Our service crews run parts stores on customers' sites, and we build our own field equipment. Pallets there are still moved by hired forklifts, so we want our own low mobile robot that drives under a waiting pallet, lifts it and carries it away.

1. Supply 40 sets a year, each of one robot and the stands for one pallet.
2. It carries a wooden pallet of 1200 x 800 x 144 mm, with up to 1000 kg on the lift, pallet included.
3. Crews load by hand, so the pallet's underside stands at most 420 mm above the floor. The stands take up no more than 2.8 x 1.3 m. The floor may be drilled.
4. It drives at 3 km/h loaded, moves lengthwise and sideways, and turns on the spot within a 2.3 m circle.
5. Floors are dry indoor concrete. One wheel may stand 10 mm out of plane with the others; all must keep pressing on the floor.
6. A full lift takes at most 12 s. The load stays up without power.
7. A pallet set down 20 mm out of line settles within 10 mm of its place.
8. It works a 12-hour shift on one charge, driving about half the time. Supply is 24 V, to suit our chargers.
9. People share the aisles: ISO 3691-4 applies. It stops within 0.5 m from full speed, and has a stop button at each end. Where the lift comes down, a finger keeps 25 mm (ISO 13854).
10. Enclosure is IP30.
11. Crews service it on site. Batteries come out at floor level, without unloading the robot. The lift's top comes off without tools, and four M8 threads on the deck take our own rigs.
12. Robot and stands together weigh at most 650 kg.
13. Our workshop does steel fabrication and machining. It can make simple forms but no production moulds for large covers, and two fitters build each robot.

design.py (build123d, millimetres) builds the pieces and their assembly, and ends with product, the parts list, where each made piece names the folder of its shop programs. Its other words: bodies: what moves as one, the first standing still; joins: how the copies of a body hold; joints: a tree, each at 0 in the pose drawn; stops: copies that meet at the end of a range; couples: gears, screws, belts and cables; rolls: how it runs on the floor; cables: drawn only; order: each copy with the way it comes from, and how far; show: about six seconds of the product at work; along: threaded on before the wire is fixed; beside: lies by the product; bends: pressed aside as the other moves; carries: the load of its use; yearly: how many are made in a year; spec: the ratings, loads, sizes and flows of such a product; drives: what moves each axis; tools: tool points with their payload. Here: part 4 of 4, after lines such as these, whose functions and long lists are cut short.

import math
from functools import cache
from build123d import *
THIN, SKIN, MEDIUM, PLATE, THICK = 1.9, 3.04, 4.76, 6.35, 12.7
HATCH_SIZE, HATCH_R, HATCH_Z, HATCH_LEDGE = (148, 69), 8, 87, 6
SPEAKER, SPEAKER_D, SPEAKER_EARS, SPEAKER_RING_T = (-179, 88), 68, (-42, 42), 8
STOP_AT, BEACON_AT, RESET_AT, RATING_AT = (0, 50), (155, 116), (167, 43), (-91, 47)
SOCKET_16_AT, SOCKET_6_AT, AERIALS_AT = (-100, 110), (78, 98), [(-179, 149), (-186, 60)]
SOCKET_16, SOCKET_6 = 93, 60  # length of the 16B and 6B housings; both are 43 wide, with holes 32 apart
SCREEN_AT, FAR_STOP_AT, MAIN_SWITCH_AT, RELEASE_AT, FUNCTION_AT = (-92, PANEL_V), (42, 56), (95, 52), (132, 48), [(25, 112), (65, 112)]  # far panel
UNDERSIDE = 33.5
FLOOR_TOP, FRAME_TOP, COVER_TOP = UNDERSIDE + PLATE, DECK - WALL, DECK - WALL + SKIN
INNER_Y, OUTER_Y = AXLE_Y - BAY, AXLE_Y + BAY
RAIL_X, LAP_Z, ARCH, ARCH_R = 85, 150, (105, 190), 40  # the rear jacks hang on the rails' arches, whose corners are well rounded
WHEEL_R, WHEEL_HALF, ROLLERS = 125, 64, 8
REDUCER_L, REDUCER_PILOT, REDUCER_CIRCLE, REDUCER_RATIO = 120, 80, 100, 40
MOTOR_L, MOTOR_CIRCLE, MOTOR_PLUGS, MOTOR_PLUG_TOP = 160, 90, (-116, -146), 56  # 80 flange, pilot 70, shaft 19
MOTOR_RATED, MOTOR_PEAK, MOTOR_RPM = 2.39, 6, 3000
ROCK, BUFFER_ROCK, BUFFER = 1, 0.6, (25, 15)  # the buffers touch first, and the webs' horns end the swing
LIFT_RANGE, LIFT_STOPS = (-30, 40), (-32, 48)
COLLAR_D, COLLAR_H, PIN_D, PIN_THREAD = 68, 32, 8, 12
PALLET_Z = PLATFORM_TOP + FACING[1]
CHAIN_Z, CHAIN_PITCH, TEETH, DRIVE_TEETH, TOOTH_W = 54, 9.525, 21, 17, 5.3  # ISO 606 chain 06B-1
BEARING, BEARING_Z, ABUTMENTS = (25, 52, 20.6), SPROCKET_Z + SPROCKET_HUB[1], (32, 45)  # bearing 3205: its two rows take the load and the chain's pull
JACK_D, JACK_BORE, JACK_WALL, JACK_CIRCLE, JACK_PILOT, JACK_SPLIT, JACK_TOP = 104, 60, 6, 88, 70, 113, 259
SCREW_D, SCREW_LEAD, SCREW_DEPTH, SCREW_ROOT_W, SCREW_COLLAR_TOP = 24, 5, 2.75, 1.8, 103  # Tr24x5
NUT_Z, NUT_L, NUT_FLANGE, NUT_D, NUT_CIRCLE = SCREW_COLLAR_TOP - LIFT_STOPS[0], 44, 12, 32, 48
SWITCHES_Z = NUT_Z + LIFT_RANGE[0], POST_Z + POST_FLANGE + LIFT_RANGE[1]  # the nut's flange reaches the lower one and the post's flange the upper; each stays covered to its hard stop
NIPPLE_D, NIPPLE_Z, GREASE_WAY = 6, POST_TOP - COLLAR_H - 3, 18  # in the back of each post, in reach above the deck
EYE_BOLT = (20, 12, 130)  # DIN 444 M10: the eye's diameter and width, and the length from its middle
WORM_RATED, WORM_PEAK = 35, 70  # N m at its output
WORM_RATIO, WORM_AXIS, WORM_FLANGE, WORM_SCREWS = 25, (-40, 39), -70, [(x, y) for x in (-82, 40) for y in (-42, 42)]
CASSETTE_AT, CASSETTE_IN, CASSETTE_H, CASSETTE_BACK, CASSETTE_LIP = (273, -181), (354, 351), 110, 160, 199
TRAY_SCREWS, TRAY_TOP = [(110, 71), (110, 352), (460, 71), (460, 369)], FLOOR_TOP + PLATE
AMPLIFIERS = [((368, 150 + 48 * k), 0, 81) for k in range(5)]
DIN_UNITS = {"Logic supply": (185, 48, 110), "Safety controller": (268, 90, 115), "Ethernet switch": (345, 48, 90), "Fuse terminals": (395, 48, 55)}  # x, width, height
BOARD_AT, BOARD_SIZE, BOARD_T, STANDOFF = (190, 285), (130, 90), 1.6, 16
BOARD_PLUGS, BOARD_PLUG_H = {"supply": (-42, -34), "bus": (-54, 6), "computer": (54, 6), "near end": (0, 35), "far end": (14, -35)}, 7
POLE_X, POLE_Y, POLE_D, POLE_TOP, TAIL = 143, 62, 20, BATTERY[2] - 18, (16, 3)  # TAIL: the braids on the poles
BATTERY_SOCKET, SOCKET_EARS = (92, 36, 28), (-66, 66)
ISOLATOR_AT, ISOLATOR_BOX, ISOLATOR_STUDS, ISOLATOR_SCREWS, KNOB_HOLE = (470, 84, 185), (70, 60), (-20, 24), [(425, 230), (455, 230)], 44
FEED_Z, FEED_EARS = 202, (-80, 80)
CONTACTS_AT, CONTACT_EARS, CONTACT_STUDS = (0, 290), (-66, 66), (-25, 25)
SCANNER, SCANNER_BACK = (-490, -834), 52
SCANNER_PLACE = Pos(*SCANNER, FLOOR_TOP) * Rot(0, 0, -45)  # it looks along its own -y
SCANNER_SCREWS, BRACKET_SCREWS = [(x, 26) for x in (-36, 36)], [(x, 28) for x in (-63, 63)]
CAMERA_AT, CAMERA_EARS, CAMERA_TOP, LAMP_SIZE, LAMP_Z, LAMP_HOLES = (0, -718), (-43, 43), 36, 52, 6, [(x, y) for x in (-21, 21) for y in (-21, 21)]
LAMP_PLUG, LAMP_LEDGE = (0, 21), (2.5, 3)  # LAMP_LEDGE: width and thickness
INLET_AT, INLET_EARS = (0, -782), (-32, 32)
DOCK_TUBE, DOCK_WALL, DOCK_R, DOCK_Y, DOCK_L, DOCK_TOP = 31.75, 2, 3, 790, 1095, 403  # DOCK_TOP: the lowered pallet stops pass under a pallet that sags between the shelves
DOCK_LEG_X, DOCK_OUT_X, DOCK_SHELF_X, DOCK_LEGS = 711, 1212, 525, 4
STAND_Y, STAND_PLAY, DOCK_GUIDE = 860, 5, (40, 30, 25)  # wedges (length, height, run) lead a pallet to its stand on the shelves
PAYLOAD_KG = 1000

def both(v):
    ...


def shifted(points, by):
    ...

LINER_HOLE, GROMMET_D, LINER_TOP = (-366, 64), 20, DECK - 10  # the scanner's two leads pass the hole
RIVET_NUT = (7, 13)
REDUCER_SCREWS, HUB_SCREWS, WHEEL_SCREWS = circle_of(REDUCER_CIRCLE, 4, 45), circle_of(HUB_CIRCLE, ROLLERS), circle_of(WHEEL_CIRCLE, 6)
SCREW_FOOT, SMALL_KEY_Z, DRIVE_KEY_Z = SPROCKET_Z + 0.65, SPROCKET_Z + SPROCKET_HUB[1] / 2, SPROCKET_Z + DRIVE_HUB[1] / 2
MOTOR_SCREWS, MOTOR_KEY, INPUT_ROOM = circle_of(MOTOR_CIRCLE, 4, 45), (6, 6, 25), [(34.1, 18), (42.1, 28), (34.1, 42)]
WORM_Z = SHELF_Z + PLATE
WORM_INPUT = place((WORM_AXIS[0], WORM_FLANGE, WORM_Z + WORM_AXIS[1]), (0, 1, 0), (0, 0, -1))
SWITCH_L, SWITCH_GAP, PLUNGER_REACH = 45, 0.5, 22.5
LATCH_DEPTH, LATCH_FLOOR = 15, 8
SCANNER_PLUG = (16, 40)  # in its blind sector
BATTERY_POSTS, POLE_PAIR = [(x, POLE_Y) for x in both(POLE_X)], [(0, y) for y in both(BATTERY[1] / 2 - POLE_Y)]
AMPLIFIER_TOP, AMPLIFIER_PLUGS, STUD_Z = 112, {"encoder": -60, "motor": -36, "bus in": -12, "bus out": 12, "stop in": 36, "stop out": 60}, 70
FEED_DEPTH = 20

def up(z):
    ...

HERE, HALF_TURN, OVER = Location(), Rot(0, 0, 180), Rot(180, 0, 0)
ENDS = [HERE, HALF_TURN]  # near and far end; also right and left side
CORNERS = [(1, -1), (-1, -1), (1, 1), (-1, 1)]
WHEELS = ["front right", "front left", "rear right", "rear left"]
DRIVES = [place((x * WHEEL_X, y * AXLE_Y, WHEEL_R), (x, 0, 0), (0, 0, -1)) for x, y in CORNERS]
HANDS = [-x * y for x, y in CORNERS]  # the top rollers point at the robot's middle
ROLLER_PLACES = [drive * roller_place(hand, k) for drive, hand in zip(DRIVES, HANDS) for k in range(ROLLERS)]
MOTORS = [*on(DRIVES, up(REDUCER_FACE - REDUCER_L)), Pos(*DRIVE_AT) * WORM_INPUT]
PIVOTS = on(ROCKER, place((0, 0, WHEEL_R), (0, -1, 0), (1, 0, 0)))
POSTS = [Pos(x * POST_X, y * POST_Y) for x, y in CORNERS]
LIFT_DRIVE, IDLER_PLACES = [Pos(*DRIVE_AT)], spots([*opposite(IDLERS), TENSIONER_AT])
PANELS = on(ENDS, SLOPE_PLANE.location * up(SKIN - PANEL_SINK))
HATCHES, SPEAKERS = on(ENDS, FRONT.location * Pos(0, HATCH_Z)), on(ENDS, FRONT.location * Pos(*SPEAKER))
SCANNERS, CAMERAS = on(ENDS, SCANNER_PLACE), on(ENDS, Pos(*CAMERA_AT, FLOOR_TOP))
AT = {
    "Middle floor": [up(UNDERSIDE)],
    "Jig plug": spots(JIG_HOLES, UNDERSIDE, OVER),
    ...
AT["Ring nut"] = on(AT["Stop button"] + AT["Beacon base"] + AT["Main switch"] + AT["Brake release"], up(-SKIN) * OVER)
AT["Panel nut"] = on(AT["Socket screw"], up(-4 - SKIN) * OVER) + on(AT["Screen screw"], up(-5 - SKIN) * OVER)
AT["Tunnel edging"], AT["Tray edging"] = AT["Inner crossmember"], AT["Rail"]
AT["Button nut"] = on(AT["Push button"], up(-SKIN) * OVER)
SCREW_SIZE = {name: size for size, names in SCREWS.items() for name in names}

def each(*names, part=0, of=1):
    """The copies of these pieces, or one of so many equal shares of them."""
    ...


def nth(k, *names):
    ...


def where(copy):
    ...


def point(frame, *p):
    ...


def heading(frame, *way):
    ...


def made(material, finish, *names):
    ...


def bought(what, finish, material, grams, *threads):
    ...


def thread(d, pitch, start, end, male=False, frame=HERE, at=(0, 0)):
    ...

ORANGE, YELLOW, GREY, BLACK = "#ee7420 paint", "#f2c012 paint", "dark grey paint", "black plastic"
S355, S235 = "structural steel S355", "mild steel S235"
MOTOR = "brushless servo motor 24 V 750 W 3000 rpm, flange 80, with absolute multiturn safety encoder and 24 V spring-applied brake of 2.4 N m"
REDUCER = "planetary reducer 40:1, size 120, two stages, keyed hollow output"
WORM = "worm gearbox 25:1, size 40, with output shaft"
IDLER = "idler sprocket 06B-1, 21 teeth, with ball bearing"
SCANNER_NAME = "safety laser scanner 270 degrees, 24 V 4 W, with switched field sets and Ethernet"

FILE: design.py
PIVOT_BEARING, JACK_BEARING = "maintenance-free spherical plain bearing GE30, 30 x 47 x 22", "sealed double-row angular contact ball bearing 3205, 25 x 52 x 20.6"
LATCH = "flush ring-pull turn latch"
STOP = "emergency stop button 40 mm, two NC contacts, 24 V"
BEACON = "amber LED beacon 24 V 2 W, M22"
FRAME = ["Middle floor", "End floor", "Rail", "Inner crossmember", "Outer crossmember", "Axle cheek", "Bay wall", "Cover post", "Jack shelf", "Jack gusset", "Drive shelf", "Shell bracket",
         "Tensioner lug", "Catch lug", "Axle sill"]
ROCKER_PIECES = ["Rocker web", "Rocker cheek", "Rocker pad", "Pivot pin"]
PLATFORM = ["Platform foot", "Cross tube", "Platform rail", "Rail stiffener", "Tube cap", "Pallet stop"]
DOCK = ["Dock rail", "Dock cap", "Dock leg", "Dock foot", "Dock brace", "Dock gusset", "Dock bearer", "Dock shelf", "Dock guide", "Dock plate", "Anchor spacer"]

pieces = {
    **made(S355, GREY, *FRAME, "Stringer", "Load boss", *ROCKER_PIECES),
    **made(S355, ORANGE, "Slot liner", "Guard lug"),
    **made(S355, YELLOW, *PLATFORM),
    **made(S355, "black paint", "Collar", "Collar flange"),
    **made(S235, YELLOW, *DOCK),
    **made(S235, "zinc steel", "Scanner bracket"),
    **made("steel DC01", "zinc steel", "Cassette", "Battery strap", "Chain guard", "Slot cover"),
    **made("steel DC01", ORANGE, "Lid"),
    **made("steel C45", "zinc steel", "Bearing housing", "Pivot housing", "Jack base", "Idler stud"),
    **made("steel C45", "steel", "Lift screw"),
    **made("steel C45", "chrome", "Post"),
    **made("alloy steel 42CrMo4", "steel", "Wheel shaft"),
    **made("case-hardening steel 16MnCr5", "steel", "Roller axle"),
    **made("phosphor bronze", "bronze", "Lift nut", "Guide bush"),
    **made("aluminium 7075-T6", "aluminium", "Hub", "Right hand plate", "Left hand plate"),
    **made("aluminium 6061-T6", "aluminium", "Roller core", "Jack body", "Power tray", "Control tray", "Belly plate"),
    **made("aluminium 5052-H32", ORANGE, "Side cover", "Battery door"),
    **made("aluminium 5052-H32", GREY, "Rating plate"),
    **made("stainless steel 304", "#a9adb0 paint", "Socket panel", "Screen panel"),
    **made("ABS", ORANGE, "End shell"),
    **made("ABS", BLACK, "Hatch frame", "Speaker ring", "Skirt block"),
    **made("PA12", ORANGE, "Scanner guard", "Hatch"),
    **made("PA12", BLACK, "Camera holder"),
    **made("acetal (POM)", "white plastic", "Chain guide", "Chain slide", "Cassette runner"),
    **made("TPU", "black rubber", "Roller tread"),  # hot-cast polyurethane of 95 Shore A on a primed core, which is moulded here
    **made("FR4", "green plastic", "Controller board", "Lamp board"),
    **{name: {"bought": size, "finish": "blackened steel" if "4762" in size else "stainless steel"} for name, size in SCREW_SIZE.items()},
    "Skirt insert": {"bought": "INSERT M5x8"}, "Panel insert": {"bought": "INSERT M4x4"},
    "Strap nut": {"bought": "CLINCH M5"}, "Standoff": {"bought": f"STANDOFF M3x{STANDOFF}"}, "Aerial nut": {"bought": "ISO4035 M6x0.75"},
    "Idler washer": {"bought": "ISO7089 M10"}, "Idler nut": {"bought": "ISO7040 M10"}, "Panel nut": {"bought": "ISO10511 M4"},
    "Wheel dowel": {"bought": "ISO2338 8x24"}, "Pivot dowel": {"bought": "ISO2338 8x16"},
    "Plug stud": {"bought": "STUD M5x12"}, "Plug nut": {"bought": "ISO7040 M5"}, "Switch nut": {"bought": "ISO4035 M8x1"},
    "Jack outer ring": bought(JACK_BEARING, "steel", "steel", 115),
    "Jack inner ring": bought(JACK_BEARING, "steel", "steel", 65),
    "Jack circlip": {**bought("circlip for bores DIN 472 52 x 2", "blackened steel", "spring steel", 8), "flexible": True},
    "Jack shim": bought("shim ring DIN 988 6 x 12", "steel", "steel", 0.7),
    "Pivot outer ring": bought(PIVOT_BEARING, "steel", "steel", 70),
    "Pivot inner ring": bought(PIVOT_BEARING, "steel", "steel", 90),
    "Taper cup": bought("tapered roller bearing 32007", "steel", "steel", 80),
    "Taper cone": bought("tapered roller bearing 32007", "steel", "steel", 145),
    "Roller bearing": bought("combined needle and thrust roller bearing 12 x 18, with thrust washer", "steel", "steel", 20),
    "Hub seal": bought("radial lip seal 45 x 62 x 8", "black rubber", "rubber NBR", 18),
    "Wiper": bought("rod wiper seal 38 x 46 x 7", "black rubber", "rubber NBR", 6),
    "Grommet": bought("cable grommet for a 20 mm hole in 3 mm sheet", "black rubber", "rubber NBR", 2),
    "Blind grommet": bought("blind grommet for a 44 mm hole in 3 mm sheet", "black rubber", "rubber NBR", 9),
    "Pole cap": bought("insulating cap for an M8 battery terminal", "black rubber", "rubber EPDM", 6),
    "Strap pad": bought("self-adhesive firm foam strip 40 x 6", "black rubber", "foam", 14),
    "Rail facing": bought("self-adhesive anti-slip rubber strip 30 x 2", "black rubber", "rubber NBR", 65),
    "Buffer": bought("polyurethane buffer 25 x 15, 90 Shore A, with stud M6x18", "black rubber", "TPU", 18, thread(6, 1, 0, -18, True)),
    **{name: bought(f"self-gripping edge strip for 6 mm plate, {length} long", "black rubber", "rubber EPDM", grams)
       for name, length, grams in (("Tunnel edging", 380, 14), ("Tray edging", 842, 30))},
    "Rivet nut": bought("knurled blind rivet nut M5, flush head", "zinc steel", "steel", 2, thread(5, 0.8, -6, -RIVET_NUT[1])),
    "Pivot shim": bought("shim ring DIN 988 30 x 42", "steel", "steel", 5),
    "Foot washer": bought("hardened thick washer DIN 6340 M8", "zinc steel", "steel", 11),
    "Locknut": bought("self-locking slotted nut KM7, M35x1.5", "steel", "steel", 65, thread(35, 1.5, 0, 8)),
    "Ring nut": bought("ring nut M22x1.5", BLACK, "PA6", 2, thread(22, 1.5, 0, 6)),
    "Button nut": bought("panel nut M16x1", "nickel", "brass", 3, thread(16, 1, 0, 3)),
    "Shaft key": bought("parallel key DIN 6885 A 8x7x32", "steel", "steel", 13),
    "Sprocket key": bought("parallel key DIN 6885 A 6x6x14", "steel", "steel", 4),
    "Drive key": bought("parallel key DIN 6885 A 6x6x25", "steel", "steel", 7),
    "Tensioner bolt": bought("cup head bolt with short square neck ISO 8678 M10x60", "zinc steel", "steel", 48, thread(10, 1.5, -34, -60, True)),
    "Eye bolt": bought("eye bolt DIN 444 LB M10x130, threaded to the eye", "zinc steel", "steel", 85, thread(10, 1.5, -20, -EYE_BOLT[2], True, Plane.XZ.location)),
    "Grease nipple": bought("flush grease nipple M6, funnel type", "zinc steel", "steel", 1, thread(NIPPLE_D, 1, 0, -7, True)),
    "Cassette catch": bought("indexing plunger M12x1.5, pin 8, stroke 8, with knob", "zinc steel", "steel", 32, thread(PIN_THREAD, 1.5, 0, -14.5, True)),
    "Sprocket washer": bought("large washer DIN 440 M6", "zinc steel", "steel", 5),
    "Lock pin": bought("indexing plunger M12x1.5, pin 8, stroke 8, with pull ring", "stainless steel", "stainless steel", 30, thread(PIN_THREAD, 1.5, 0, -14.5, True)),
    "Motor": bought(MOTOR, "black paint", "aluminium", 2700),
    "Motor rotor": bought(MOTOR, "steel", "steel", 900),

    "Reducer": bought(REDUCER, "blackened steel", "steel", 4900, *[thread(6, 1, 0, 14, at=p) for p in MOTOR_SCREWS], *[thread(8, 1.25, REDUCER_L, REDUCER_L - 18, at=p) for p in REDUCER_SCREWS]),
    "Reducer input": bought(REDUCER, "steel", "steel", 200),
    "Reducer output": bought(REDUCER, "steel", "steel", 1400),
    "Worm gearbox": bought(WORM, "#2a5fa8 paint", "aluminium", 1500, *[thread(6, 1, 0, 14, frame=WORM_INPUT, at=p) for p in MOTOR_SCREWS]),
    "Worm": bought(WORM, "steel", "steel", 350),
    "Worm output": bought(WORM, "steel", "steel", 750, thread(6, 1, SCREW_FOOT, SCREW_FOOT + 16)),
    "Sprocket": bought("sprocket 06B-1, 21 teeth, keyed bore 18", "blackened steel", "steel", 200),
    "Drive sprocket": bought("sprocket 06B-1, 17 teeth, keyed bore 18", "blackened steel", "steel", 190),
    "Idler": bought(IDLER, "blackened steel", "steel", 140),
    "Idler inner ring": bought(IDLER, "steel", "steel", 40),
    "Chain": bought("roller chain ISO 06B-1 with connecting link", "blackened steel", "steel", 2600),
    "Limit switch": bought("inductive proximity switch M8x1 for all metals, normally closed, 24 V", "nickel", "brass", 15, thread(8, 1, 0, SWITCH_L - 10, True)),
    "Stop button": bought(STOP, "chrome", "zinc", 60, thread(22, 1.5, 0, -14, True)),
    "Stop head": bought(STOP, "#d8303c plastic", "PA6", 12),
    "Stop collar": bought("yellow legend washer 60 mm", "yellow plastic", "ABS", 3),
    "Beacon base": bought(BEACON, BLACK, "PC", 60, thread(22, 1.5, 0, -22, True)),
    "Beacon lens": bought(BEACON, "#ffb810 plastic", "PC", 45),
    "Push button": bought("push button 16 mm, 24 V", "stainless steel", "stainless steel", 15, thread(16, 1, 0, -14, True)),
    "Main switch": bought("rotary main switch 22 mm, 24 V 16 A", BLACK, "PA6", 60, thread(22, 1.5, 0, -14, True)),
    "Brake release": bought("key switch 22 mm, 24 V 6 A, with NO and NC contacts", "chrome", "zinc", 70, thread(22, 1.5, 0, -14, True)),
    "Accessory socket": bought("multipole socket, size 16B, 18 pins, with cover", "#55585a paint", "aluminium", 260),
    "Accessory socket cover": bought("multipole socket, size 16B, 18 pins, with cover", "light grey plastic", "PC", 45),
    "Pendant socket": bought("multipole socket, size 6B, with cover", "#55585a paint", "aluminium", 180),
    "Pendant socket cover": bought("multipole socket, size 6B, with cover", "light grey plastic", "PC", 30),
    "Upright aerial": bought("Wi-Fi rod antenna on a bulkhead socket, upright", BLACK, "TPE", 15, thread(6, 0.75, 0, -12, True)),
    "Slanted aerial": bought("Wi-Fi rod antenna on a bulkhead socket, slanted", BLACK, "TPE", 16, thread(6, 0.75, 0, -12, True)),
    "Touch screen": bought("7 inch touch panel 24 V 6 W", BLACK, "ABS", 550),
    "Speaker": bought("loudspeaker 8 ohm 4 W with grille", BLACK, "ABS", 130),
    "Latch": bought(LATCH, "stainless steel", "stainless steel", 70),
    "Latch ring": bought(LATCH, "chrome", "stainless steel", 45, thread(4, 0.7, -LATCH_DEPTH - 2.8, 7 - LATCH_DEPTH)),
    "Latch cam": bought("two-point cam for a turn latch", "zinc steel", "steel", 25),
    "Scanner": bought(SCANNER_NAME, "yellow paint", "aluminium", 550, *[thread(5, 0.8, -SCANNER_BACK, 9 - SCANNER_BACK, frame=Plane.XZ.location, at=p) for p in SCANNER_SCREWS]),
    "Scanner optics": bought(SCANNER_NAME, BLACK, "PC", 250),
    "Camera": bought("line and code camera with lens, Ethernet, 24 V 3 W", BLACK, "aluminium", 110),
    "Battery": bought("traction gel battery 12 V 90 Ah, case L5, sunk M8 terminals", "dark grey plastic", "PP", 26000, *[thread(8, 1.25, POLE_TOP, POLE_TOP - 14, at=p) for p in BATTERY_POSTS]),
    "Cassette fuse": bought("fuse 125 A 32 V in a shut holder, with two insulated braids", BLACK, "PA6", 70),
    "Battery plug": bought("two-pole keyed drawer plug 175 A, touch-proof, with two insulated braids", "red plastic", "PC", 190),
    "Battery socket": bought("two-pole keyed drawer socket 175 A, touch-proof, floating 4 mm each way", "red plastic", "PC", 210),
    "Isolator": bought("battery isolator 300 A, lockable, on its foot", "red plastic", "PA6", 520),
    "Amplifier": bought("servo amplifier 24 V, 40 A, 100 A peak, CANopen Safety, with safe speed, safe torque off and brake output", "black paint", "aluminium", 750),
    "Contactor": bought("DC contactor 24 V 200 A with mirror contact", BLACK, "PA6", 450),
    "Braking resistor": bought("braking resistor 2 ohm 200 W, aluminium housed, with chopper", "aluminium", "aluminium", 300),
    "Busbar block": bought("busbar block 250 A with minus, battery and drive bars and ten bolt-down fuses", BLACK, "PA6", 700),
    "Main fuse": bought("fuse 200 A in its holder", BLACK, "PA6", 200),
    "Precharge unit": bought("precharge relay with resistor, 24 V coil", "grey plastic", "PA6", 120),
    "Computer": bought("fanless navigation computer with Wi-Fi, 24 V 25 W", "dark grey paint", "aluminium", 1600),
    "Top hat rail": bought("top-hat rail EN 60715, 35 x 7.5", "zinc steel", "steel", 110),
    "Logic supply": bought("DC-DC converter 24 V to 24 V, 240 W, with remote on-off, rail clip", "aluminium", "aluminium", 650),
    "Safety controller": bought("safety controller 24 V 5 W with speed monitor, CANopen Safety and Ethernet, rail clip", "yellow plastic", "PC", 450),
    "Ethernet switch": bought("Ethernet switch 24 V 5 W, 12 ports, rail clip", "blue plastic", "PC", 350),
    "Fuse terminals": bought("fused terminal blocks 24 V 15 A, rail clip", "grey plastic", "PA6", 160),
    "Feed through": bought("modular feed-through connector with keyed plugs for power, signal, Ethernet and coax", "grey plastic", "PA6", 190),
    "Charging contacts": bought("two-pole charging collector 24 V 60 A with blocking diode", "copper", "copper", 420),
    "Charging socket": bought("charging socket 24 V 80 A with pilot contact, on its foot", "red plastic", "PC", 140),
    "Service socket": bought("USB and Ethernet service socket on its foot", "grey plastic", "PC", 90),
    "Tube plug": bought("ribbed square tube plug 1 1/4 inch", BLACK, "LDPE", 6),
    "Jig plug": bought("press-in plug for a 6.6 mm hole in 6 mm plate", BLACK, "LDPE", 0.3),
    "Pallet": {**bought("wooden pallet 1200 x 800", "pine", "pine", 22000), "prop": True},
    "Carton": {**bought("carton of goods", "#b08a6a paint", "card", 30000), "prop": True},
}

# ---- what moves as one
SIDE_PLATES = [each("Right hand plate" if hand > 0 else "Left hand plate", part=HANDS[:w].count(hand), of=2) for w, hand in enumerate(HANDS)]
ROLLER_NAMES = [f"{wheel} roller {k + 1}" for wheel in WHEELS for k in range(ROLLERS)]
ROLLER_PARTS = ["Roller core", "Roller tread", "Roller bearing"]
DRIVE_CASE = ["Bearing housing", "Taper cup", "Hub seal", "Reducer", "Reducer screw", "Housing screw"]
ON_SPROCKET = ["Sprocket washer", "Sprocket screw"]
bodies = {
    "frame": each("Middle floor"),
    "rocker": each(*ROCKER_PIECES, "Pivot inner ring", "Pivot shim", "Buffer") + each(*DRIVE_CASE, part=1, of=2) + [c for w in (2, 3) for c in each("Motor", "Motor screw", part=w, of=5)],
    **{f"{wheel} wheel": SIDE_PLATES[w] + each("Hub", "Hub screw", "Roller axle", "Roller screw", "Wheel shaft", "Taper cone", "Locknut", "Shaft key", "Reducer output", "Wheel dowel", "Wheel screw", part=w, of=4)
       for w, wheel in enumerate(WHEELS)},
    **{f"{wheel} rotor": nth(w, "Motor rotor", "Reducer input") for w, wheel in enumerate(WHEELS)},
    **{name: each(*ROLLER_PARTS, part=k, of=len(ROLLER_NAMES)) for k, name in enumerate(ROLLER_NAMES)},
    "platform": each(*PLATFORM, "Rail facing", "Collar", "Collar flange", "Foot washer", "Foot screw", "Lock pin", "Post", "Grease nipple", "Lift nut", "Nut screw"),
    "load": each("Pallet", "Carton"),
    **{f"{corner} screw": nth(k, "Lift screw", "Jack inner ring", "Sprocket", "Sprocket key", *ON_SPROCKET) for k, corner in enumerate(WHEELS)},
    **{f"idler {k + 1}": nth(k, "Idler") for k in range(len(IDLER_PLACES))},
    "drive sprocket": each("Worm output", "Drive sprocket", "Drive key") + nth(4, *ON_SPROCKET),
    "lift rotor": ["Motor rotor-5", "Worm-1"],
}


def hinge(name, parent, frame, **more):
    return {"name": name, "type": "hinge", "on": parent, "moves": name, "at": point(frame, 0, 0, 0), "axis": heading(frame, 0, 0, 1), **more}


AXLES = ["frame", "frame", "rocker", "rocker"]
SET_DOWN = round(DOCK_TOP - PALLET_Z + 0.1, 1)  # here the shelves take the pallet
LEFT_BEHIND = SET_DOWN - LIFT_RANGE[0]
joints = [
    hinge("rocker", "frame", PIVOTS[1], range=[-ROCK, ROCK], holds_by="load"),  # an uneven floor moves it
    *[hinge(f"{wheel} wheel", AXLES[w], DRIVES[w], axis=[1, 0, 0]) for w, wheel in enumerate(WHEELS)],
    *[hinge(f"{wheel} rotor", AXLES[w], MOTORS[w], axis=[1, 0, 0]) for w, wheel in enumerate(WHEELS)],
    *[hinge(name, f"{WHEELS[k // ROLLERS]} wheel", ROLLER_PLACES[k]) for k, name in enumerate(ROLLER_NAMES)],
    {"name": "lift", "type": "slide", "on": "frame", "moves": "platform", "at": point(POSTS[0], 0, 0, JACK_TOP), "axis": [0, 0, 1], "range": list(LIFT_RANGE)},
    {"name": "load", "type": "slide", "on": "platform", "moves": "load", "at": [0, 0, PALLET_Z], "axis": [0, 0, 1], "range": [0, 60], "loose": True},  # the pallet only lies on the rails, between its stops
    *[hinge(f"{corner} screw", "frame", POSTS[k] * up(BEARING_Z)) for k, corner in enumerate(WHEELS)],
    *[hinge(f"idler {k + 1}", "frame", at * up(CHAIN_Z)) for k, at in enumerate(IDLER_PLACES)],
    hinge("drive sprocket", "frame", LIFT_DRIVE[0] * up(WORM_Z)),
    hinge("lift rotor", "frame", MOTORS[4]),
]
couples = [
    *[{"follows": f"{wheel} rotor", "drive": f"{wheel} wheel", "ratio": REDUCER_RATIO, "between": nth(w, "Reducer input", "Reducer output"), "unit": True} for w, wheel in enumerate(WHEELS)],
    {"follows": "front right screw", "drive": "lift", "ratio": -360 / SCREW_LEAD, "between": ["Lift screw-1", "Lift nut-1"]},
    {"follows": "drive sprocket", "drive": "front right screw", "between": ["Drive sprocket-1", "Sprocket-1"], "belt": "Chain-1"},
    *[{"follows": f"{WHEELS[k]} screw", "drive": "drive sprocket", "between": [f"Sprocket-{k + 1}", "Drive sprocket-1"], "belt": "Chain-1"} for k in (1, 2, 3)],
    *[{"follows": f"idler {k + 1}", "drive": "drive sprocket", "between": [f"Idler-{k + 1}", "Drive sprocket-1"], "belt": "Chain-1", "crossed": True} for k in range(len(IDLER_PLACES))],
    {"follows": "lift rotor", "drive": "drive sprocket", "ratio": WORM_RATIO, "between": ["Worm-1", "Worm output-1"], "unit": True},
]
WHEEL_GAIN = REDUCER_RATIO * 0.9
LIFT_TRAVEL = SCREW_LEAD * DRIVE_TEETH / TEETH  # for each turn of the drive sprocket
LIFT_GAIN = 0.95 * 0.29 * 2 * math.pi / LIFT_TRAVEL * 1000  # N for each N m at the drive sprocket; the worm gearbox bears less than the motor gives, and rates the lift
drives = [
    *[{"joint": f"{wheel} wheel", "by": nth(w, "Motor", "Motor rotor"), "rated": round(MOTOR_RATED * WHEEL_GAIN), "peak": round(MOTOR_PEAK * WHEEL_GAIN), "speed": MOTOR_RPM * 6 / REDUCER_RATIO, "brake": True}
      for w, wheel in enumerate(WHEELS)],
    {"joint": "lift", "by": ["Motor-5", "Motor rotor-5"], "rated": round(WORM_RATED * LIFT_GAIN, -2), "peak": round(WORM_PEAK * LIFT_GAIN, -2), "speed": round(MOTOR_RPM / 60 / WORM_RATIO * LIFT_TRAVEL, 1), "brake": True},
]


# ---- joins
def pairs(how, small, large):
    """Each small copy with its share of the large ones; a piece's name stands for all its copies."""
    small, large = [each(v) if isinstance(v, str) else v for v in (small, large)]
    return [[a, large[k * len(large) // len(small)], how] for k, a in enumerate(small)]


def all_pairs(how, some, others):
    return [[a, b, how] for a in some for b in others]


def side_of(k, *names):
    return each(*names, part=k, of=2)


CROSSMEMBERS = each("Inner crossmember", "Outer crossmember")
joins = [  # the welds are MIG fillets
    *all_pairs("weld", each("Rail", "Inner crossmember", "Bay wall"), each("Middle floor")),
    *all_pairs("weld", each("Rail", "Stringer"), CROSSMEMBERS),
    *all_pairs("weld", each("Axle cheek"), nth(0, "Inner crossmember", "Outer crossmember")),
    *all_pairs("weld", each("Drive shelf"), each("Rail")),
    *pairs("weld", "Bay wall", "Rail"), *pairs("weld", "End floor", "Outer crossmember"), *pairs("weld", "Shell bracket", "End floor"),
    *pairs("weld", "Guard lug", "Slot liner"), *pairs("weld", "Load boss", each("Stringer")[::-1]),
    *pairs("weld", "Cover post", ["Inner crossmember-1", "Bay wall-1", "Inner crossmember-2", "Inner crossmember-2", "Bay wall-2", "Inner crossmember-1"]),
    *pairs("weld", "Jack shelf", "Outer crossmember"), *pairs("weld", "Jack gusset", "Outer crossmember"), *pairs("weld", "Jack gusset", "Jack shelf"),
    *pairs("weld", "Tensioner lug", "Middle floor"), *pairs("weld", "Catch lug", "Bay wall"), *pairs("weld", "Axle sill", "Axle cheek"),
    *all_pairs("weld", each("Rocker web"), each("Rocker cheek", "Rocker pad", "Pivot pin")),
    *pairs("weld", "Collar", "Collar flange"),
    *all_pairs("weld", each("Platform rail"), each("Cross tube")), *pairs("weld", "Rail stiffener", "Platform rail"),
    *pairs("weld", "Platform foot", "Cross tube"), *pairs("weld", "Tube cap", "Cross tube"),
    *pairs("weld", "Platform foot", each("Platform rail") * 2), *pairs("weld", "Pallet stop", each("Platform rail") * 2),
    *[join for k in (0, 1) for inner, outer, top in [side_of(k, "Dock rail")] for join in [
        *all_pairs("weld", side_of(k, "Dock leg"), [inner, top]), *all_pairs("weld", side_of(k, "Dock foot", "Dock plate"), [inner, outer]),
        *pairs("weld", side_of(k, "Dock brace"), side_of(k, "Dock leg")[::DOCK_LEGS - 1]),
        *all_pairs("weld", side_of(k, "Dock brace", "Dock shelf"), [top]), *pairs("weld", side_of(k, "Dock cap"), [inner, top]), *all_pairs("press", side_of(k, "Tube plug"), [outer])]],
    *pairs("weld", "Dock brace", "Dock foot"), *pairs("weld", "Dock gusset", "Dock leg"), *pairs("weld", "Dock gusset", "Dock shelf"),
    *pairs("weld", "Dock bearer", "Dock shelf"), *pairs("weld", "Dock guide", "Dock shelf"), *pairs("weld", "Anchor spacer", "Dock plate"),
    *[[bearer, gusset, "weld"] for k in (0, 1) for n, bearer in enumerate(side_of(k, "Dock bearer")) for gusset in side_of(k, "Dock gusset")[n:n + 2]],
    *pairs("press", "Pivot outer ring", "Pivot housing"), *pairs("press", "Pivot inner ring", "Pivot pin"),
    *pairs("press", "Pivot dowel", ["Inner crossmember-2", "Outer crossmember-2"]),
    *pairs("press", "Wheel dowel", [copy for w in range(4) for copy in nth(w, "Wheel shaft", "Hub", "Hub")]),
    *pairs("press", "Taper cup", "Bearing housing"), *pairs("press", "Hub seal", "Bearing housing"), *pairs("press", "Taper cone", "Wheel shaft"),
    *pairs("press", "Roller bearing", "Roller core"), *pairs("overmould", "Roller tread", "Roller core"),
    *pairs("press", "Jack outer ring", "Jack base"), *pairs("press", "Jack inner ring", "Lift screw"), *pairs("snap", "Jack circlip", "Jack base"),
    *pairs("press", "Guide bush", "Jack body"), *pairs("press", "Wiper", "Jack body"),
    *[join for name in ("Hatch frame", "Speaker ring", "Skirt block") for join in pairs("glue", name, "End shell")], ["Rating plate-1", "Socket panel-1", "glue"],
    *pairs("press", "Panel insert", "End shell"), *pairs("press", "Skirt insert", "Skirt block"),  # they are melted in
    *pairs("press", "Rivet nut", "Stringer"),  # they are upset behind the wall
    *pairs("press", "Tunnel edging", "Inner crossmember"), *pairs("press", "Tray edging", "Rail"), *pairs("press", "Jig plug", "Middle floor"),
    *pairs("snap", "Grommet", "Slot liner"), *pairs("press", "Strap nut", "Cassette"), *pairs("press", "Standoff", "Control tray"),
    *all_pairs("snap", each(*DIN_UNITS), each("Top hat rail")), *pairs("rests", "Battery", "Cassette"),
    *pairs("press", "Plug stud", "Cassette"), *pairs("press", "Pole cap", "Pole screw"), *pairs("glue", "Strap pad", "Battery strap"), *pairs("glue", "Rail facing", "Platform rail"),
    ["Blind grommet-1", "Side cover-2", "snap"], ["Carton-1", "Pallet-1", "rests"],
]

# ---- order of assembly
UP, DOWN, OUTWARDS = (0, 0, 1), (0, 0, -1), (-0.707, -0.707, 0)  # OUTWARDS: along a scanner pod


def put(copies, travel=60, way=UP, **more):
    """Each copy comes from that way of its own frame; those that come alike share a step."""
    steps = {}
    for copy in each(copies) if isinstance(copies, str) else copies:
        steps.setdefault(tuple(heading(where(copy), *way)), []).append(copy)
    return [{"put": some, "from": list(way), "travel": travel, **more} for way, some in steps.items()]


def aside(name, steps, travel, way=UP, frame=HERE, **more):
    """A group, and the step that brings it in."""
    return [{"group": name, "steps": [s for step in steps for s in step]}, {"put": ["@" + name], "from": heading(frame, *way), "travel": travel, **more}]


def first(copy):
    return [{"put": [copy] if isinstance(copy, str) else copy}]


def frame_steps():
    return [first("Middle floor-1"), put("Rail", 260, (0, 1, 0)), put("Drive shelf", 200), put("Inner crossmember", 260, (0, 1, 0)), put("Bay wall", 260, (0, 1, 0)),
            [{"put": each("Axle cheek"), "from": [0, -1, 0], "travel": 290}], put("Outer crossmember"), put("End floor", 60, DOWN), put("Axle sill", 60, DOWN), put("Stringer"), put("Load boss"), put("Cover post", 240, (0, 1, 0)),
            put("Jack shelf", 200), put("Jack gusset", 200, (0, 1, 0)), put("Shell bracket", 240, (0, 1, 0)), put("Tensioner lug", 240, (0, 1, 0)), put("Catch lug", 100), put("Rivet nut", 20),
            *[[{"put": each(name), "in_place": "opened"}] for name in ("Tunnel edging", "Tray edging")]]  # each strip is run round its window's edge


def rocker_steps():
    steps = [first("Pivot pin-1"), put("Rocker web"), put("Rocker cheek"), put("Rocker pad"), put("Buffer"), put("Pivot shim")]
    housings = [aside(f"pivot {k + 1}", [first(nth(k, "Pivot housing")), put(nth(k, "Pivot outer ring", "Pivot inner ring"), 40, DOWN)], 50, frame=PIVOTS[k]) for k in (0, 1)]
    return [aside("rocker", steps, 220, DOWN), put("Pivot dowel", 20), *housings, put("Pivot screw", 25)]


def drive_steps(w):
    own = lambda *names: each(*names, part=w, of=4)
    cups, cones = own("Taper cup"), own("Taper cone")
    steps = [first(own("Bearing housing")), put([cups[0], cones[0]]), put([cups[1], cones[1]]), put(own("Hub seal")), put(own("Wheel shaft"), 180), put(own("Locknut"), 70),
             [{"put": own("Shaft key"), "path": [heading(DRIVES[w], 5, 0, 0), heading(DRIVES[w], 0, 0, -60)]}], put(own("Wheel dowel")[:1]),
             put(own("Reducer", "Reducer input", "Reducer output"), 60, DOWN), put(own("Reducer screw"), 160),
             put(nth(w, "Motor", "Motor rotor"), 60, DOWN), put(each("Motor screw", part=w, of=5), 170)]
    return [aside(f"{WHEELS[w]} drive", steps, 480, frame=DRIVES[w]), put(own("Housing screw"), 180)]


def wheel_steps(w):
    own = lambda *names: each(*names, part=w, of=4)
    steps = [first(own("Hub")), put(own("Wheel dowel")[1:]), put(SIDE_PLATES[w]), put(own("Hub screw"))]
    for k in range(w * ROLLERS, (w + 1) * ROLLERS):
        roller = lambda name: each(name, part=k, of=len(ROLLER_NAMES))  # each tread is moulded over its core
        steps += [aside(ROLLER_NAMES[k], [first(roller("Roller core")), put(roller("Roller tread"), 140), put(roller("Roller bearing"), 30), put(roller("Roller axle"), 150)],
                        70, (1, 0, 0), ROLLER_PLACES[k]), put(roller("Roller screw"), 40)]
    return [aside(f"{WHEELS[w]} wheel", steps, 170, frame=DRIVES[w]), put(own("Wheel screw"))]


def sprocket_steps(k, key, sprocket):
    return [[{"put": key, "path": [[5, 0, 0], [0, 0, -40]]}], put(sprocket, 40, DOWN), put(nth(k, "Sprocket washer")), put(nth(k, "Sprocket screw"))]


def jack_steps(k):
    own = lambda *names: each(*names, part=k, of=4)
    steps = [first(own("Jack base")), put(own("Jack outer ring", "Jack inner ring")), put(own("Jack circlip")), put(own("Lift screw"), 80), *sprocket_steps(k, own("Sprocket key"), own("Sprocket")),
             aside(f"{WHEELS[k]} post", [first(own("Lift nut")), put(own("Post")), put(own("Nut screw")), put(own("Grease nipple"))], 100, lead=SCREW_LEAD, at=point(POSTS[k], 0, 0, NUT_Z)),
             aside(f"{WHEELS[k]} jack body", [first(own("Jack body")), put(own("Guide bush")), put(own("Wiper"))], 265)]
    return [put(own("Jack shim"), 180), aside(f"{WHEELS[k]} jack", steps, 240), put(own("Jack screw"), 240)]


def chain_steps():
    gearmotor = [first(each("Worm gearbox", "Worm", "Worm output")), *sprocket_steps(4, ["Drive key-1"], "Drive sprocket"), put(nth(4, "Motor", "Motor rotor"), 60, DOWN), put(each("Motor screw", part=4, of=5), 170)]
    washers, nuts = each("Idler washer"), each("Idler nut")
    return [put("Chain slide", 240), put("Chain slide screw", 240), put("Idler stud", 240), put(each("Idler", "Idler inner ring"), 240), put(washers[:-1], 220),
            [{"put": ["Eye bolt-1"], "path": [[0, -45, 0], [0, 0, 220]]}], put("Jig plug", 20), put("Slot cover", 40, DOWN), put(each("Idler bolt", "Tensioner bolt"), 70), put(nuts[:-1], 220),
            *[[{"put": [copy], "path": [[0, 40, 0], [0, 0, 220]]}] for copy in (washers[-1], nuts[-1])],
            aside("lift drive", gearmotor, 240), put("Gearbox screw", 200), put("Limit switch"), put("Switch nut"), [{"put": ["Chain-1"], "in_place": "threaded"}],
            *[aside(f"belly plate {k + 1}", [first(nth(k, "Belly plate")), put(nth(k, "Chain guide")), put(side_of(k, "Chain guide screw"))], 40, DOWN) for k in (0, 1)], put("Belly screw")]


def electric_steps():
    power = [first("Power tray-1"), put(each("Amplifier", "Contactor", "Braking resistor", "Busbar block", "Main fuse", "Precharge unit"), 130), put("Unit screw", 130)]
    control = [first("Control tray-1"), put("Standoff", 30, DOWN), put("Controller board"), put("Board screw"), put("Top hat rail"), put("Rail screw"),
               put("Computer", 130), put("Computer screw", 130)]
    steps = [put("Battery socket", 90, (0, -1, 0)), put("Plug screw", 30), aside("power tray", power, 400, (1, 0, 0)), aside("control tray", control, 400, (-1, 0, 0)), put("Tray screw", 230),
             *[[{"put": each(name), "path": [[0, 0, 12], [-400, 0, 0]]}] for name in DIN_UNITS], put("Isolator", 130, (0, 1, 0)), put("Isolator screw", 30),
             put("Charging contacts"), put("Contact screw"), put("Cassette runner", 420, (1, 0, 0)), put("Runner screw", 230)]
    for k in (0, 1):
        camera = [first(nth(k, "Camera holder")), put(nth(k, "Lamp board")), put(side_of(k, "Lamp screw")), put(nth(k, "Camera")), put(side_of(k, "Camera screw"))]
        scanner = [first(nth(k, "Scanner", "Scanner optics")), put(nth(k, "Scanner bracket"), 90, (0, 1, 0)), put(side_of(k, "Scanner screw"))]
        liner = [first(nth(k, "Slot liner")), put(side_of(k, "Guard lug")), put(nth(k, "Grommet"), 20)]
        steps += [aside(f"liner {k + 1}", liner, 150, OUTWARDS, ENDS[k]), put(side_of(k, "Liner screw")), aside(f"camera {k + 1}", camera, 240), aside(f"scanner {k + 1}", scanner, 240)]
    return [*steps, put("Holder screw", 240), put("Bracket screw", 240), put("Chain guard", 240), put(each("Charging socket", "Service socket"), 240), put("Inlet screw", 240),
            put("Feed through"), put("Feed screw")]


def cassette_steps(k):
    steps = [first(nth(k, "Cassette")), put(side_of(k, "Strap nut")), put(side_of(k, "Plug stud"), 30, DOWN), *[put([c], 170) for c in side_of(k, "Battery")],
             put(nth(k, "Battery plug"), 70, (-1, 0, 0)), put(side_of(k, "Plug nut")), put(nth(k, "Cassette fuse")), put(side_of(k, "Pole screw")), put(side_of(k, "Pole cap")),
             aside(f"strap {k + 1}", [first(nth(k, "Battery strap")), put(nth(k, "Strap pad"), 100, DOWN)], 100), put(side_of(k, "Strap screw"), 100)]
    return [aside(f"cassette {k + 1}", steps, 430, (1, 0, 0), ENDS[k]), put(side_of(k, "Cassette screw"), 230), put(nth(k, "Cassette catch"), 110)]


def end_steps(k):
    buttons = each("Push button")[1:] if k else ["Push button-1"]
    rings = [f"Ring nut-{n}" for n in ((2, 4, 5, 6) if k else (1, 3))]
    own = [put(each("Main switch", "Brake release")), put("Touch screen"), put("Screen screw"), put(each("Panel nut", part=2, of=3))] if k else [
        put("Rating plate"), put(each("Accessory socket", "Accessory socket cover")), put(each("Pendant socket", "Pendant socket cover")), put("Socket screw"),
        put(each("Upright aerial", "Slanted aerial")), put("Aerial nut"), put(each("Panel nut")[:8])]
    panel = [first("Screen panel-1" if k else "Socket panel-1"), *own, put(nth(k, "Stop collar")), put(nth(k, "Stop button", "Stop head")), put(nth(k, "Beacon base", "Beacon lens")), put(buttons),
             put(rings), put([c.replace("Push button", "Button nut") for c in buttons])]
    hatch = [first(nth(k, "Hatch")), put(nth(k, "Latch", "Latch ring")), put(side_of(k, "Latch screw"))]
    shell = [first(nth(k, "End shell")), put(side_of(k, "Hatch frame", "Speaker ring", "Skirt block"), 60, DOWN), put(side_of(k, "Skirt insert", "Panel insert"), 30),
             put(nth(k, "Speaker"), 60, DOWN), put(side_of(k, "Speaker screw")), aside(f"hatch {k + 1}", hatch, 60, frame=HATCHES[k]), put(nth(k, "Latch cam"), 40, DOWN), put(nth(k, "Cam screw"))]
    return [aside(f"end shell {k + 1}", shell, 335), put(side_of(k, "Skirt screw", "Shell screw")), put(nth(k, "Scanner guard"), 200, OUTWARDS), put(side_of(k, "Guard screw")),
            aside(f"panel {k + 1}", panel, 90, frame=PANELS[k]), put(side_of(k, "Panel screw"))]


def cover_steps():
    return [put("Side cover", 230, (1, 0, 0)), put("Deck screw"), put("Side screw"), put("Blind grommet", 20), put("Battery door"), put("Door screw"), put("Lid"), put("Load screw")]


def platform_steps():
    steps = [first("Platform rail-1"), put("Cross tube", 60, (-1, 0, 0)), put(["Platform rail-2"], 60, (0, 1, 0)), put("Tube cap"), put("Rail stiffener", 60, (0, -1, 0)), put("Platform foot", 60, DOWN), put("Pallet stop", 60, (0, 1, 0)),
             *[aside(f"{corner} collar", [first(nth(k, "Collar")), put(nth(k, "Collar flange"))], 60, DOWN) for k, corner in enumerate(WHEELS)], put("Foot washer"), put("Foot screw"), put("Rail facing")]
    return [aside("platform", steps, 80), put("Lock pin", 100), put("Pallet"), put("Carton")]


def trestle_steps(k):
    inner, outer, top = side_of(k, "Dock rail")
    steps = [first(inner), put(side_of(k, "Dock foot")), put([outer], 60, (1, 0, 0)), put(side_of(k, "Dock plate")), put(side_of(k, "Anchor spacer"), 60, DOWN), put(side_of(k, "Dock leg")), put([top], 60, (0, 1, 0)),
             put(side_of(k, "Dock brace"), 60, (1, 0, 0)), put(side_of(k, "Dock gusset"), 60, (-1, 0, 0)), put(side_of(k, "Dock bearer"), 60, (0, 1, 0)), put(side_of(k, "Dock shelf")),
             put(side_of(k, "Dock guide"), 60, (0, 1, 0)), put(side_of(k, "Dock cap", "Tube plug"))]
    return [aside(f"trestle {k + 1}", steps, 200, (1, 0, 0), ENDS[k])]


order = [step for steps in [
    *frame_steps(), *rocker_steps(), *[s for w in range(4) for s in drive_steps(w)], *[s for w in range(4) for s in wheel_steps(w)], *[s for k in range(4) for s in jack_steps(k)],
    *chain_steps(), *electric_steps(), *cassette_steps(0), *cassette_steps(1), *end_steps(0), *end_steps(1), *cover_steps(), *trestle_steps(0), *trestle_steps(1), *platform_steps(),
] for step in steps]

# They are tied to each other in bundles, and each panel lead has a loop that lets its panel come out; ties and loops are left out
# Rail 24 V battery: two cassettes in parallel, each two 12 V 90 Ah blocks linked by a 125 A fuse; 35 mm2 from each drawer socket to the isolator in the right side cover,
#   and 50 mm2 from there to the 200 A main fuse and the battery bar. All power wire is rated 105 C.
# Rail 24 V drives, 200 A: main fuse, two contactors in series, drive bar, all by 50 mm2; 10 mm2 and a slow 50 A fuse to each amplifier, 20 A to the braking resistor's chopper.
#   The precharge unit bridges the second contactor only, through a 10 A fuse on the first one's stud. The safety controller closes first contactor, precharge relay and second contactor in turn.
# Rail 24 V charging, 50 A: charging socket and underside contacts, each by 10 mm2 and a 60 A fuse to the battery bar, so it charges when switched off; a diode keeps the contacts dead.
# Rail 24 V logic, 10 A: battery bar, 15 A fuse, fuse terminals, logic supply; to the safety controller, Ethernet switch, computer and controller board, which makes its own 5 V and 3.3 V.
#   The main switch works the logic supply's remote input by a lead of its own: off, the logic is dead and the contactors are open.
# Motors, 40 A rated and 100 A peak, with their brakes (0.5 A) in the same 3 x 10 + 2 x 0.75 mm2 cable, and encoders in a cable of their own:
#   amplifier 1 front right, 2 lift, 3 front left, 4 rear left, 5 rear right. CANopen runs from the controller board through all five to the safety controller, with 120 ohm at both ends.
# Stop chain, from the safety controller through all five amplifiers: two channels of safe torque off, and 24 V that keeps their logic and encoders alive through a stop.
# Brake release, to push or tow the robot: battery bar, 5 A fuse, key switch, the stop chain's brake core. It needs no logic, and its NC contact keeps the contactors open.
# Stop buttons, reset buttons, scanners, the charging socket's pilot contact and the stop cores of pendant and accessory sockets: safety harness of their end, to the safety controller in two channels.
#   It reads each wheel's safe speed from the bus and switches the scanners' fields by speed and direction; under 0.3 m/s it allows the narrow field that fits the dock.
#   A warning field slows the robot through the computer. A stop is category 1: the amplifiers brake with rated torque, then torque goes off, both contactors drop and the brakes close.
#   The fields also stop the lift before a hand gets under the platform.
# Limit switches, function buttons, beacons, speakers and camera lamps: signal harness of their end, to the controller board.
# Scanners, cameras, touch screen, and pendant, accessory and service sockets: Ethernet harness of their end, with 24 V, to the switch, which also joins safety controller and computer.
# Aerials: twin coax to the computer. There is no fan.
RED, DARK, SERVO, FEEDBACK, SAFETY, SIGNAL, DATA = "red rubber", "black rubber", "orange rubber", "green rubber", "yellow rubber", "grey rubber", "blue rubber"
BEND = 3.7  # cable diameters


def lead(d, finish, *corners, frame=HERE, end="frame"):
    """Straight runs between corners, each rounded; the last bend rides on the body named by end."""
    corners = [(frame * Pos(*p)).position for p in corners]
    ways = [(b - a).normalized() for a, b in zip(corners, corners[1:])]
    through = [(corners[0], ways[0])]
    for p, before, after in zip(corners[1:], ways, ways[1:]):
        back = BEND * d * math.tan(math.radians(before.get_angle(after) / 2))
        through += [(p - before * back, before), (p + after * back, after)]
    through += [(corners[-1], ways[-1])]
    return {"d": d, "finish": finish, "through": [[end if k >= len(through) - 3 else "frame", point(HERE, *p), heading(HERE, *way)] for k, (p, way) in enumerate(through)]}


def from_socket(side, pole):
    """Where the plus (0) or minus (1) lead leaves a drawer socket's back."""
    return point(ENDS[side], RAIL_X - BATTERY_SOCKET[2], CASSETTE_AT[1] + 21 - 12 * pole, BATTERY_LAYER)


def amplifier_plug(k, name, z=TRAY_TOP + AMPLIFIER_TOP):
    return AMPLIFIERS[k][0][0] + AMPLIFIER_PLUGS[name], AMPLIFIERS[k][0][1], z


def servo_leads(k, motor, lanes):
    """From an amplifier along two lanes of the tunnel between the rails, to a motor's two plugs."""
    for (d, finish, name, z), plug, lane in zip(((13, SERVO, "motor", MOTOR_LAYER), (6, FEEDBACK, "encoder", ENCODER_LAYER)), MOTOR_PLUGS, lanes):
        x, y, top = point(MOTORS[motor], -MOTOR_PLUG_TOP, 0, plug)
        sidestep = [(lane, y - math.copysign(110 if name == "motor" else 50, y), z)] * (lane != x)
        yield lead(d, finish, amplifier_plug(k, name), amplifier_plug(k, name, z), (lane, AMPLIFIERS[k][0][1], z), *sidestep, (x, y, z), (x, y, top), end=(AXLES + ["frame"])[motor])


def next_amplifier(finish, a, out, b, into):
    return lead(5, finish, amplifier_plug(a, out), amplifier_plug(a, out, FAR_LAYER), amplifier_plug(b, into, FAR_LAYER), amplifier_plug(b, into))


def across_tunnel(k, *end):
    """One of three leads side by side, from the safety controller to the far end of the power tray."""
    x, near, lane, far = -290 + 14 * k, -115 + 7 * k, -35 - 7 * k, 290 + 10 * k
    return (x, -83, 141), (x, -83, CROSS_LAYER), (x + 45 - 10 * k, near, CROSS_LAYER), (lane, near, CROSS_LAYER), (lane, far, CROSS_LAYER), (116, far, CROSS_LAYER), *end


def board_plug(name, z=FLOOR_TOP + STANDOFF + BOARD_T + BOARD_PLUG_H):
    return *[-v for v in shifted([BOARD_PLUGS[name]], BOARD_AT)[0]], z


def from_panel(d, finish, at, depth, x, z=None):
    """From the back of a panel fitting to the face of the feed-through, or without a height to its underside."""
    back, behind = [point(PANELS[0], *at, -depth - more) for more in (0, 5 * d)]
    entry = [(x, FEED_FACE - 4.5 * d, z), (x, FEED_FACE, z)] if z else [(x, FEED_MIDDLE, FEED_LOW - 6 * d), (x, FEED_MIDDLE, FEED_LOW)]
    return d, finish, back, behind, *entry


STUD_TOP, LUG_Z = TRAY_TOP + STUD_Z + 8, TRAY_TOP + STUD_Z
ISOLATOR_OUT, ISOLATOR_IN = [point(AT["Isolator"][0], 0, y, -ISOLATOR_BOX[1] - 16) for y in ISOLATOR_STUDS]
CROSS_LAYER, FAR_LAYER, NEAR_LAYER, ENCODER_LAYER, BATTERY_LAYER, MOTOR_LAYER = 169, 180, 193, 207, 217, 231  # heights of the cables in the tunnel; none crosses over the tensioner's nuts
FEED_BACK, FEED_FACE, FEED_MIDDLE, FEED_LOW = OUTER_Y + PLATE, -OUTER_Y - PLATE - FEED_DEPTH, -OUTER_Y - PLATE - FEED_DEPTH / 2, FEED_Z - 15
LOW_ROW, HIGH_ROW = FEED_Z - 7, FEED_Z + 7
CONTACT_TOP, BUSBAR_TOP, SCANNER_LEAD = UNDERSIDE + 24, TRAY_TOP + 62, point(SCANNER_PLACE, SCANNER_PLUG[0] + 7, SCANNER_PLUG[1], 0)[:2]
LAMP_LEAD, CAMERA_LEAD = point(CAMERAS[0], *LAMP_PLUG, LAMP_Z + 6), point(CAMERAS[0], 0, 0, CAMERA_TOP + 42)
AT_BOTH_ENDS = [
    *[(5, finish, (*SCANNER_LEAD, z), (x, -846, z), (LINER_HOLE[0] + side, -842, LINER_HOLE[1]), (LINER_HOLE[0] + side, y, LINER_HOLE[1]), (-305, y, 72), (-270, y + 22, run),
       (entry, FEED_MIDDLE, run), (entry, FEED_MIDDLE, FEED_LOW))
      for finish, z, x, side, y, run, entry in (("white rubber", 98, -412, 2.7, -798, 135, -62), (RED, 92, -416, -2.7, -792, 142, -69))],  # the scanner's Ethernet and safety leads
    (4, SIGNAL, point(SPEAKERS[0], 0, 0, -38), (SPEAKER[0], -745, SPEAKER[1]), (-54, FEED_MIDDLE, 110), (-54, FEED_MIDDLE, FEED_LOW)),
    (5, DATA, CAMERA_LEAD, (*CAMERA_LEAD[:2], LOW_ROW), (0, FEED_FACE, LOW_ROW)),
    (4, SIGNAL, LAMP_LEAD, (*LAMP_LEAD[:2], 135), (-9, -704, 160), (-9, -704, LOW_ROW), (-9, FEED_FACE, LOW_ROW)),
    from_panel(4, SIGNAL, BEACON_AT, 22, 66, HIGH_ROW), from_panel(3, SAFETY, RESET_AT, 28, 66, LOW_ROW),
]
AT_NEAR_END = [
    from_panel(4, SAFETY, STOP_AT, 38, 40, LOW_ROW), from_panel(7, SAFETY, SOCKET_16_AT, 14, -45), from_panel(5, SAFETY, SOCKET_6_AT, 14, 26, HIGH_ROW),
    from_panel(4, DATA, (SOCKET_16_AT[0] + 24, SOCKET_16_AT[1]), 14, -26, HIGH_ROW), from_panel(4, DATA, (SOCKET_6_AT[0], SOCKET_6_AT[1] - 14), 14, 14, LOW_ROW),
    (3, SAFETY, (-24, INLET_AT[1] + 8, HATCH_Z), (-50, INLET_AT[1] + 8, HATCH_Z), (-36, FEED_MIDDLE, 110), (-36, FEED_MIDDLE, FEED_LOW)),
    from_panel(3, DARK, AERIALS_AT[0], 12, -66, HIGH_ROW), from_panel(3, DARK, AERIALS_AT[1], 12, -66, LOW_ROW),
    (11, RED, (24, INLET_AT[1] + 8, HATCH_Z), (85, INLET_AT[1] + 8, HATCH_Z), (60, FEED_MIDDLE, 110), (60, FEED_MIDDLE, FEED_LOW)),
    *[(3, SIGNAL, point(switch, 0, 0, SWITCH_L), point(switch, 0, 0, SWITCH_L + 16), (side * 296, -780, z), (side * 280, -712, z), (side * 130, FEED_MIDDLE, row), (side * (FEED_EARS[1] - 7), FEED_MIDDLE, row))
      for switch, (side, _), z, row in zip(AT["Limit switch"], CORNERS, SWITCHES_Z, (LOW_ROW, HIGH_ROW))],
]
AT_FAR_END = [
    from_panel(4, SAFETY, FAR_STOP_AT, 38, 40, LOW_ROW), from_panel(4, SIGNAL, MAIN_SWITCH_AT, 38, 50, LOW_ROW), from_panel(4, SAFETY, RELEASE_AT, 38, 58, LOW_ROW), from_panel(5, DATA, SCREEN_AT, 28, -46),
    *[from_panel(3, SIGNAL, at, 28, x, HIGH_ROW) for at, x in zip(FUNCTION_AT, (-4, 20))],
    (5, DATA, (26, INLET_AT[1] + 8, HATCH_Z), (70, INLET_AT[1] + 8, HATCH_Z), (60, FEED_MIDDLE, 110), (60, FEED_MIDDLE, FEED_LOW)),
]
cables = [
    # battery rail
    lead(11, RED, from_socket(0, 0), (16, from_socket(0, 0)[1], BATTERY_LAYER), (16, 74, BATTERY_LAYER), (330, 74, BATTERY_LAYER), Vector(ISOLATOR_IN) - (0, 6, 0)),
    lead(11, RED, from_socket(1, 0), (80, from_socket(1, 0)[1], BATTERY_LAYER), (160, 104, BATTERY_LAYER), (330, 104, BATTERY_LAYER), Vector(ISOLATOR_IN) + (0, 6, 0)),
    lead(11, DARK, from_socket(0, 1), (4, from_socket(0, 1)[1], BATTERY_LAYER), (4, 86, BATTERY_LAYER), (245, 86, BATTERY_LAYER), (245, 86, LUG_Z), (245, 127, LUG_Z)),
    lead(11, DARK, from_socket(1, 1), (150, from_socket(1, 1)[1], BATTERY_LAYER), (245, 135, BATTERY_LAYER), (245, 135, STUD_TOP)),
    lead(13, RED, ISOLATOR_OUT, (360, *ISOLATOR_OUT[1:]), (290, 104, ISOLATOR_OUT[2]), (190, 100, LUG_Z), (137, 116, LUG_Z)),
    lead(13, RED, (130, 180, STUD_TOP), (130, 180, 173), (245, 174, 173), (245, 174, BUSBAR_TOP)),
    # drive rail
    *[lead(13, RED, (*a, LUG_Z), (*b, LUG_Z)) for a, b in (((130, 188), (130, 264)), ((138, 308), (182, 308)), ((198, 272), (237, 272)))],
    lead(4, RED, (134, 301, LUG_Z), (160, 280, LUG_Z), (160, 215, LUG_Z), (178, 196, LUG_Z), (178, 180, LUG_Z)), lead(4, RED, (190, 180, LUG_Z), (190, 264, LUG_Z)),
    *[lead(12, RED, (263, y, 90), (x - 75, y, 90)) for (x, y), *_ in AMPLIFIERS],
    lead(6, RED, (255, 120, 90), (255, 95, 90), (335, 95, 90), (335, 95, TRAY_TOP + 20)),
    # charging rail
    lead(7, RED, (25, CONTACTS_AT[1], CONTACT_TOP), (25, CONTACTS_AT[1], 130), (70, 234, 130), (245, 234, 136), (245, 234, BUSBAR_TOP)),
    lead(7, DARK, (-25, CONTACTS_AT[1], CONTACT_TOP), (-25, CONTACTS_AT[1], 130), (50, 222, 130), (245, 222, 136), (245, 222, BUSBAR_TOP)),
    lead(11, RED, (22, -FEED_BACK, NEAR_LAYER + 1), (22, -330, NEAR_LAYER + 1), (50, -200, NEAR_LAYER - 10), (50, 30, NEAR_LAYER - 10), (50, 206, 152), (245, 206, 152), (245, 206, BUSBAR_TOP)),
    # logic rail
    lead(5, RED, (245, 160, BUSBAR_TOP), (245, 160, CROSS_LAYER), (30, 160, CROSS_LAYER), (30, -194, CROSS_LAYER), (-403, -194, CROSS_LAYER), (-403, -167, 125), (-403, -167, 81)),
    lead(5, DARK, (245, 191, BUSBAR_TOP), (245, 191, CROSS_LAYER), (22, 191, CROSS_LAYER), (22, -186, CROSS_LAYER), (-387, -186, CROSS_LAYER), (-387, -167, 125), (-387, -167, 81)),
    *[lead(4, RED, (a, -173, z), (a, -191, z), (b, -191, z), (b, -173, z)) for a, b, z in ((-395, -200, 62), (-192, -250, 90), (-184, -345, 106))],
    lead(4, RED, (-176, -173, 78), (-176, -224, 78), (-295, -224, 78)),
    lead(4, RED, (-168, -173, 96), (-168, -220, 96), board_plug("supply", 96), board_plug("supply")),

    lead(5, SIGNAL, (-185, -83, 136), (-185, -83, 166), (-62, -83, 166), (-62, 60, 166), (-62, 140, FAR_LAYER), (-62, 320, FAR_LAYER), (-49, 375, NEAR_LAYER), (-49, FEED_BACK, NEAR_LAYER)),
    # motors, brakes and encoders
    *[cable for k, (motor, lanes) in enumerate([(0, (48, 35)), (4, (18, 8)), (1, (-48, -35)), (3, (-56, -35)), (2, (56, 35))]) for cable in servo_leads(k, motor, lanes)],
    # bus and stop circuit
    lead(5, SIGNAL, board_plug("bus"), board_plug("bus", FAR_LAYER), (12, board_plug("bus")[1], FAR_LAYER), (12, 112, FAR_LAYER), (330, 112, FAR_LAYER), amplifier_plug(0, "bus in", FAR_LAYER), amplifier_plug(0, "bus in")),
    *[next_amplifier(SIGNAL, k, "bus out", k + 1, "bus in") for k in range(4)], *[next_amplifier(SAFETY, k + 1, "stop out", k, "stop in") for k in range(4)],
    lead(5, SAFETY, *across_tunnel(0, (116, 290, BUSBAR_TOP))), lead(4, SAFETY, (154, 290, 90), (166, 290, 90)), lead(4, SAFETY, (200, 255, 70), (200, 180, 70)),  # coils of both contactors and the precharge relay
    *[lead(5, finish, *across_tunnel(k, (250, y, FAR_LAYER), (amplifier_plug(4, plug)[0] - 22, y, FAR_LAYER), amplifier_plug(4, plug, FAR_LAYER), amplifier_plug(4, plug)))
      for k, finish, y, plug in ((1, SIGNAL, 366, "bus out"), (2, SAFETY, 376, "stop in"))],
    lead(4, RED, (14, FEED_BACK, NEAR_LAYER), (14, 330, NEAR_LAYER), (245, 330, NEAR_LAYER), (245, 330, BUSBAR_TOP)),  # to the brake release, and back
    lead(4, SAFETY, (22, FEED_BACK, NEAR_LAYER + 6), (22, 120, NEAR_LAYER + 6), (400, 120, NEAR_LAYER), amplifier_plug(0, "stop out", NEAR_LAYER), amplifier_plug(0, "stop out")),
    lead(4, DATA, (-290, -173, 86), (-290, -191, 86), (-330, -191, 86), (-330, -173, 86)),
    lead(5, DATA, (-345, -173, 76), (-345, -210, 76)),
    lead(4, DATA, (-295, board_plug("computer")[1], 88), board_plug("computer", 88), board_plug("computer")),
    # harnesses to the two ends
    lead(8, SAFETY, (-240, -167, 141), (-240, -167, NEAR_LAYER), (-50, -167, NEAR_LAYER), (-50, -FEED_BACK, NEAR_LAYER)),
    lead(10, DATA, (-345, -167, 116), (-345, -167, NEAR_LAYER + 12), (-200, -222, NEAR_LAYER + 12), (-48, -222, NEAR_LAYER + 12), (-48, -FEED_BACK, NEAR_LAYER + 12)),
    lead(7, SIGNAL, board_plug("near end"), board_plug("near end", FAR_LAYER), (-6, board_plug("near end")[1], FAR_LAYER), (-6, -370, NEAR_LAYER), (-6, -FEED_BACK, NEAR_LAYER)),
    lead(5, DARK, (-295, -338, 80), (-265, -338, 80), (-265, -338, FAR_LAYER), (-20, -338, FAR_LAYER), (-20, -372, NEAR_LAYER), (-20, -FEED_BACK, NEAR_LAYER)),
    *[lead(d, finish, start, (*start[:2], FAR_LAYER), *more, (lane, (more or [start])[-1][1], FAR_LAYER), (lane, 320, FAR_LAYER), (last, 375, NEAR_LAYER), (last, FEED_BACK, NEAR_LAYER))
      for d, finish, start, more, lane, last in ((8, SAFETY, (-240, -83, 141), [], -52, -22), (10, DATA, (-345, -83, 116), [(-290, -100, FAR_LAYER)], -42, -10), (7, SIGNAL, board_plug("far end"), [], -32, 2))],
    *[lead(*run, frame=end) for end, own in zip(ENDS, (AT_NEAR_END, AT_FAR_END)) for run in AT_BOTH_ENDS + own],
    # cords that keep the socket covers
    lead(1.5, "white plastic", *[(SOCKET_16_AT[0] + SOCKET_16 / 2 + x, SOCKET_16_AT[1] + y, z) for x, y, z in ((0, -4, 38), (14, -4, 38), (42, -14, 10), (42, -14, 0))], frame=PANELS[0]),
    lead(1.5, "white plastic", *[(SOCKET_6_AT[0] + x, SOCKET_6_AT[1] + y, z) for x, y, z in ((-17, 6, 44), (-14, 10, 56), (14, 12, 60), (32, 14, 40), (32, 14, 0))], frame=PANELS[0]),
]

product = {
    "name": "Pallet-lifting mecanum robot",
    "yearly": 40,
    "pieces": pieces,
    "bodies": bodies,
    "joins": joins,
    "joints": joints,
    "couples": couples,
    "stops": [{"joint": "rocker", "at": at, "between": ["Rocker web-1", stringer]} for at, stringer in zip(both(ROCK), each("Stringer"))],
    "bends": [list(pair) for pair in zip(each("Buffer"), each("Stringer"))],
    "drives": drives,
    "tools": [{"on": "Platform rail-1", "at": [0, 0, PALLET_Z], "payload_kg": PAYLOAD_KG}],
    "carries": [{"on": each("Platform rail"), "newtons": round(PAYLOAD_KG * 9.81)}],
    # it also travels sideways and turns on the spot, by its four wheels' speeds
    "rolls": {"along": [0, -1, 0], "wheels": [[f"{wheel} wheel", *each("Roller tread", part=w, of=4)] for w, wheel in enumerate(WHEELS)]},
    "beside": each(*DOCK, "Tube plug"),  # three M12 anchors of the site hold each trestle down, or a pallet would tip it
    "cables": cables,
    "order": order,
    "show": [{"move": {"lift": LIFT_RANGE[1]}, "seconds": 0.7}, {"move": {"roll": -STAND_Y}, "seconds": 1.4}, {"move": {"lift": SET_DOWN}, "seconds": 0.9},
             {"move": {"lift": LIFT_RANGE[0], "load": LEFT_BEHIND}, "seconds": 0.4}, {"move": {"lift": SET_DOWN, "load": 0}, "seconds": 0.4},
             {"move": {"lift": LIFT_RANGE[1]}, "seconds": 0.9}, {"move": {"roll": 0}, "seconds": 1.4}, {"move": {"lift": 0}, "seconds": 0.6}],
    "spec": {"grams": 520000, "volts": 24, "ip": 30, "run_hours": 12},
}
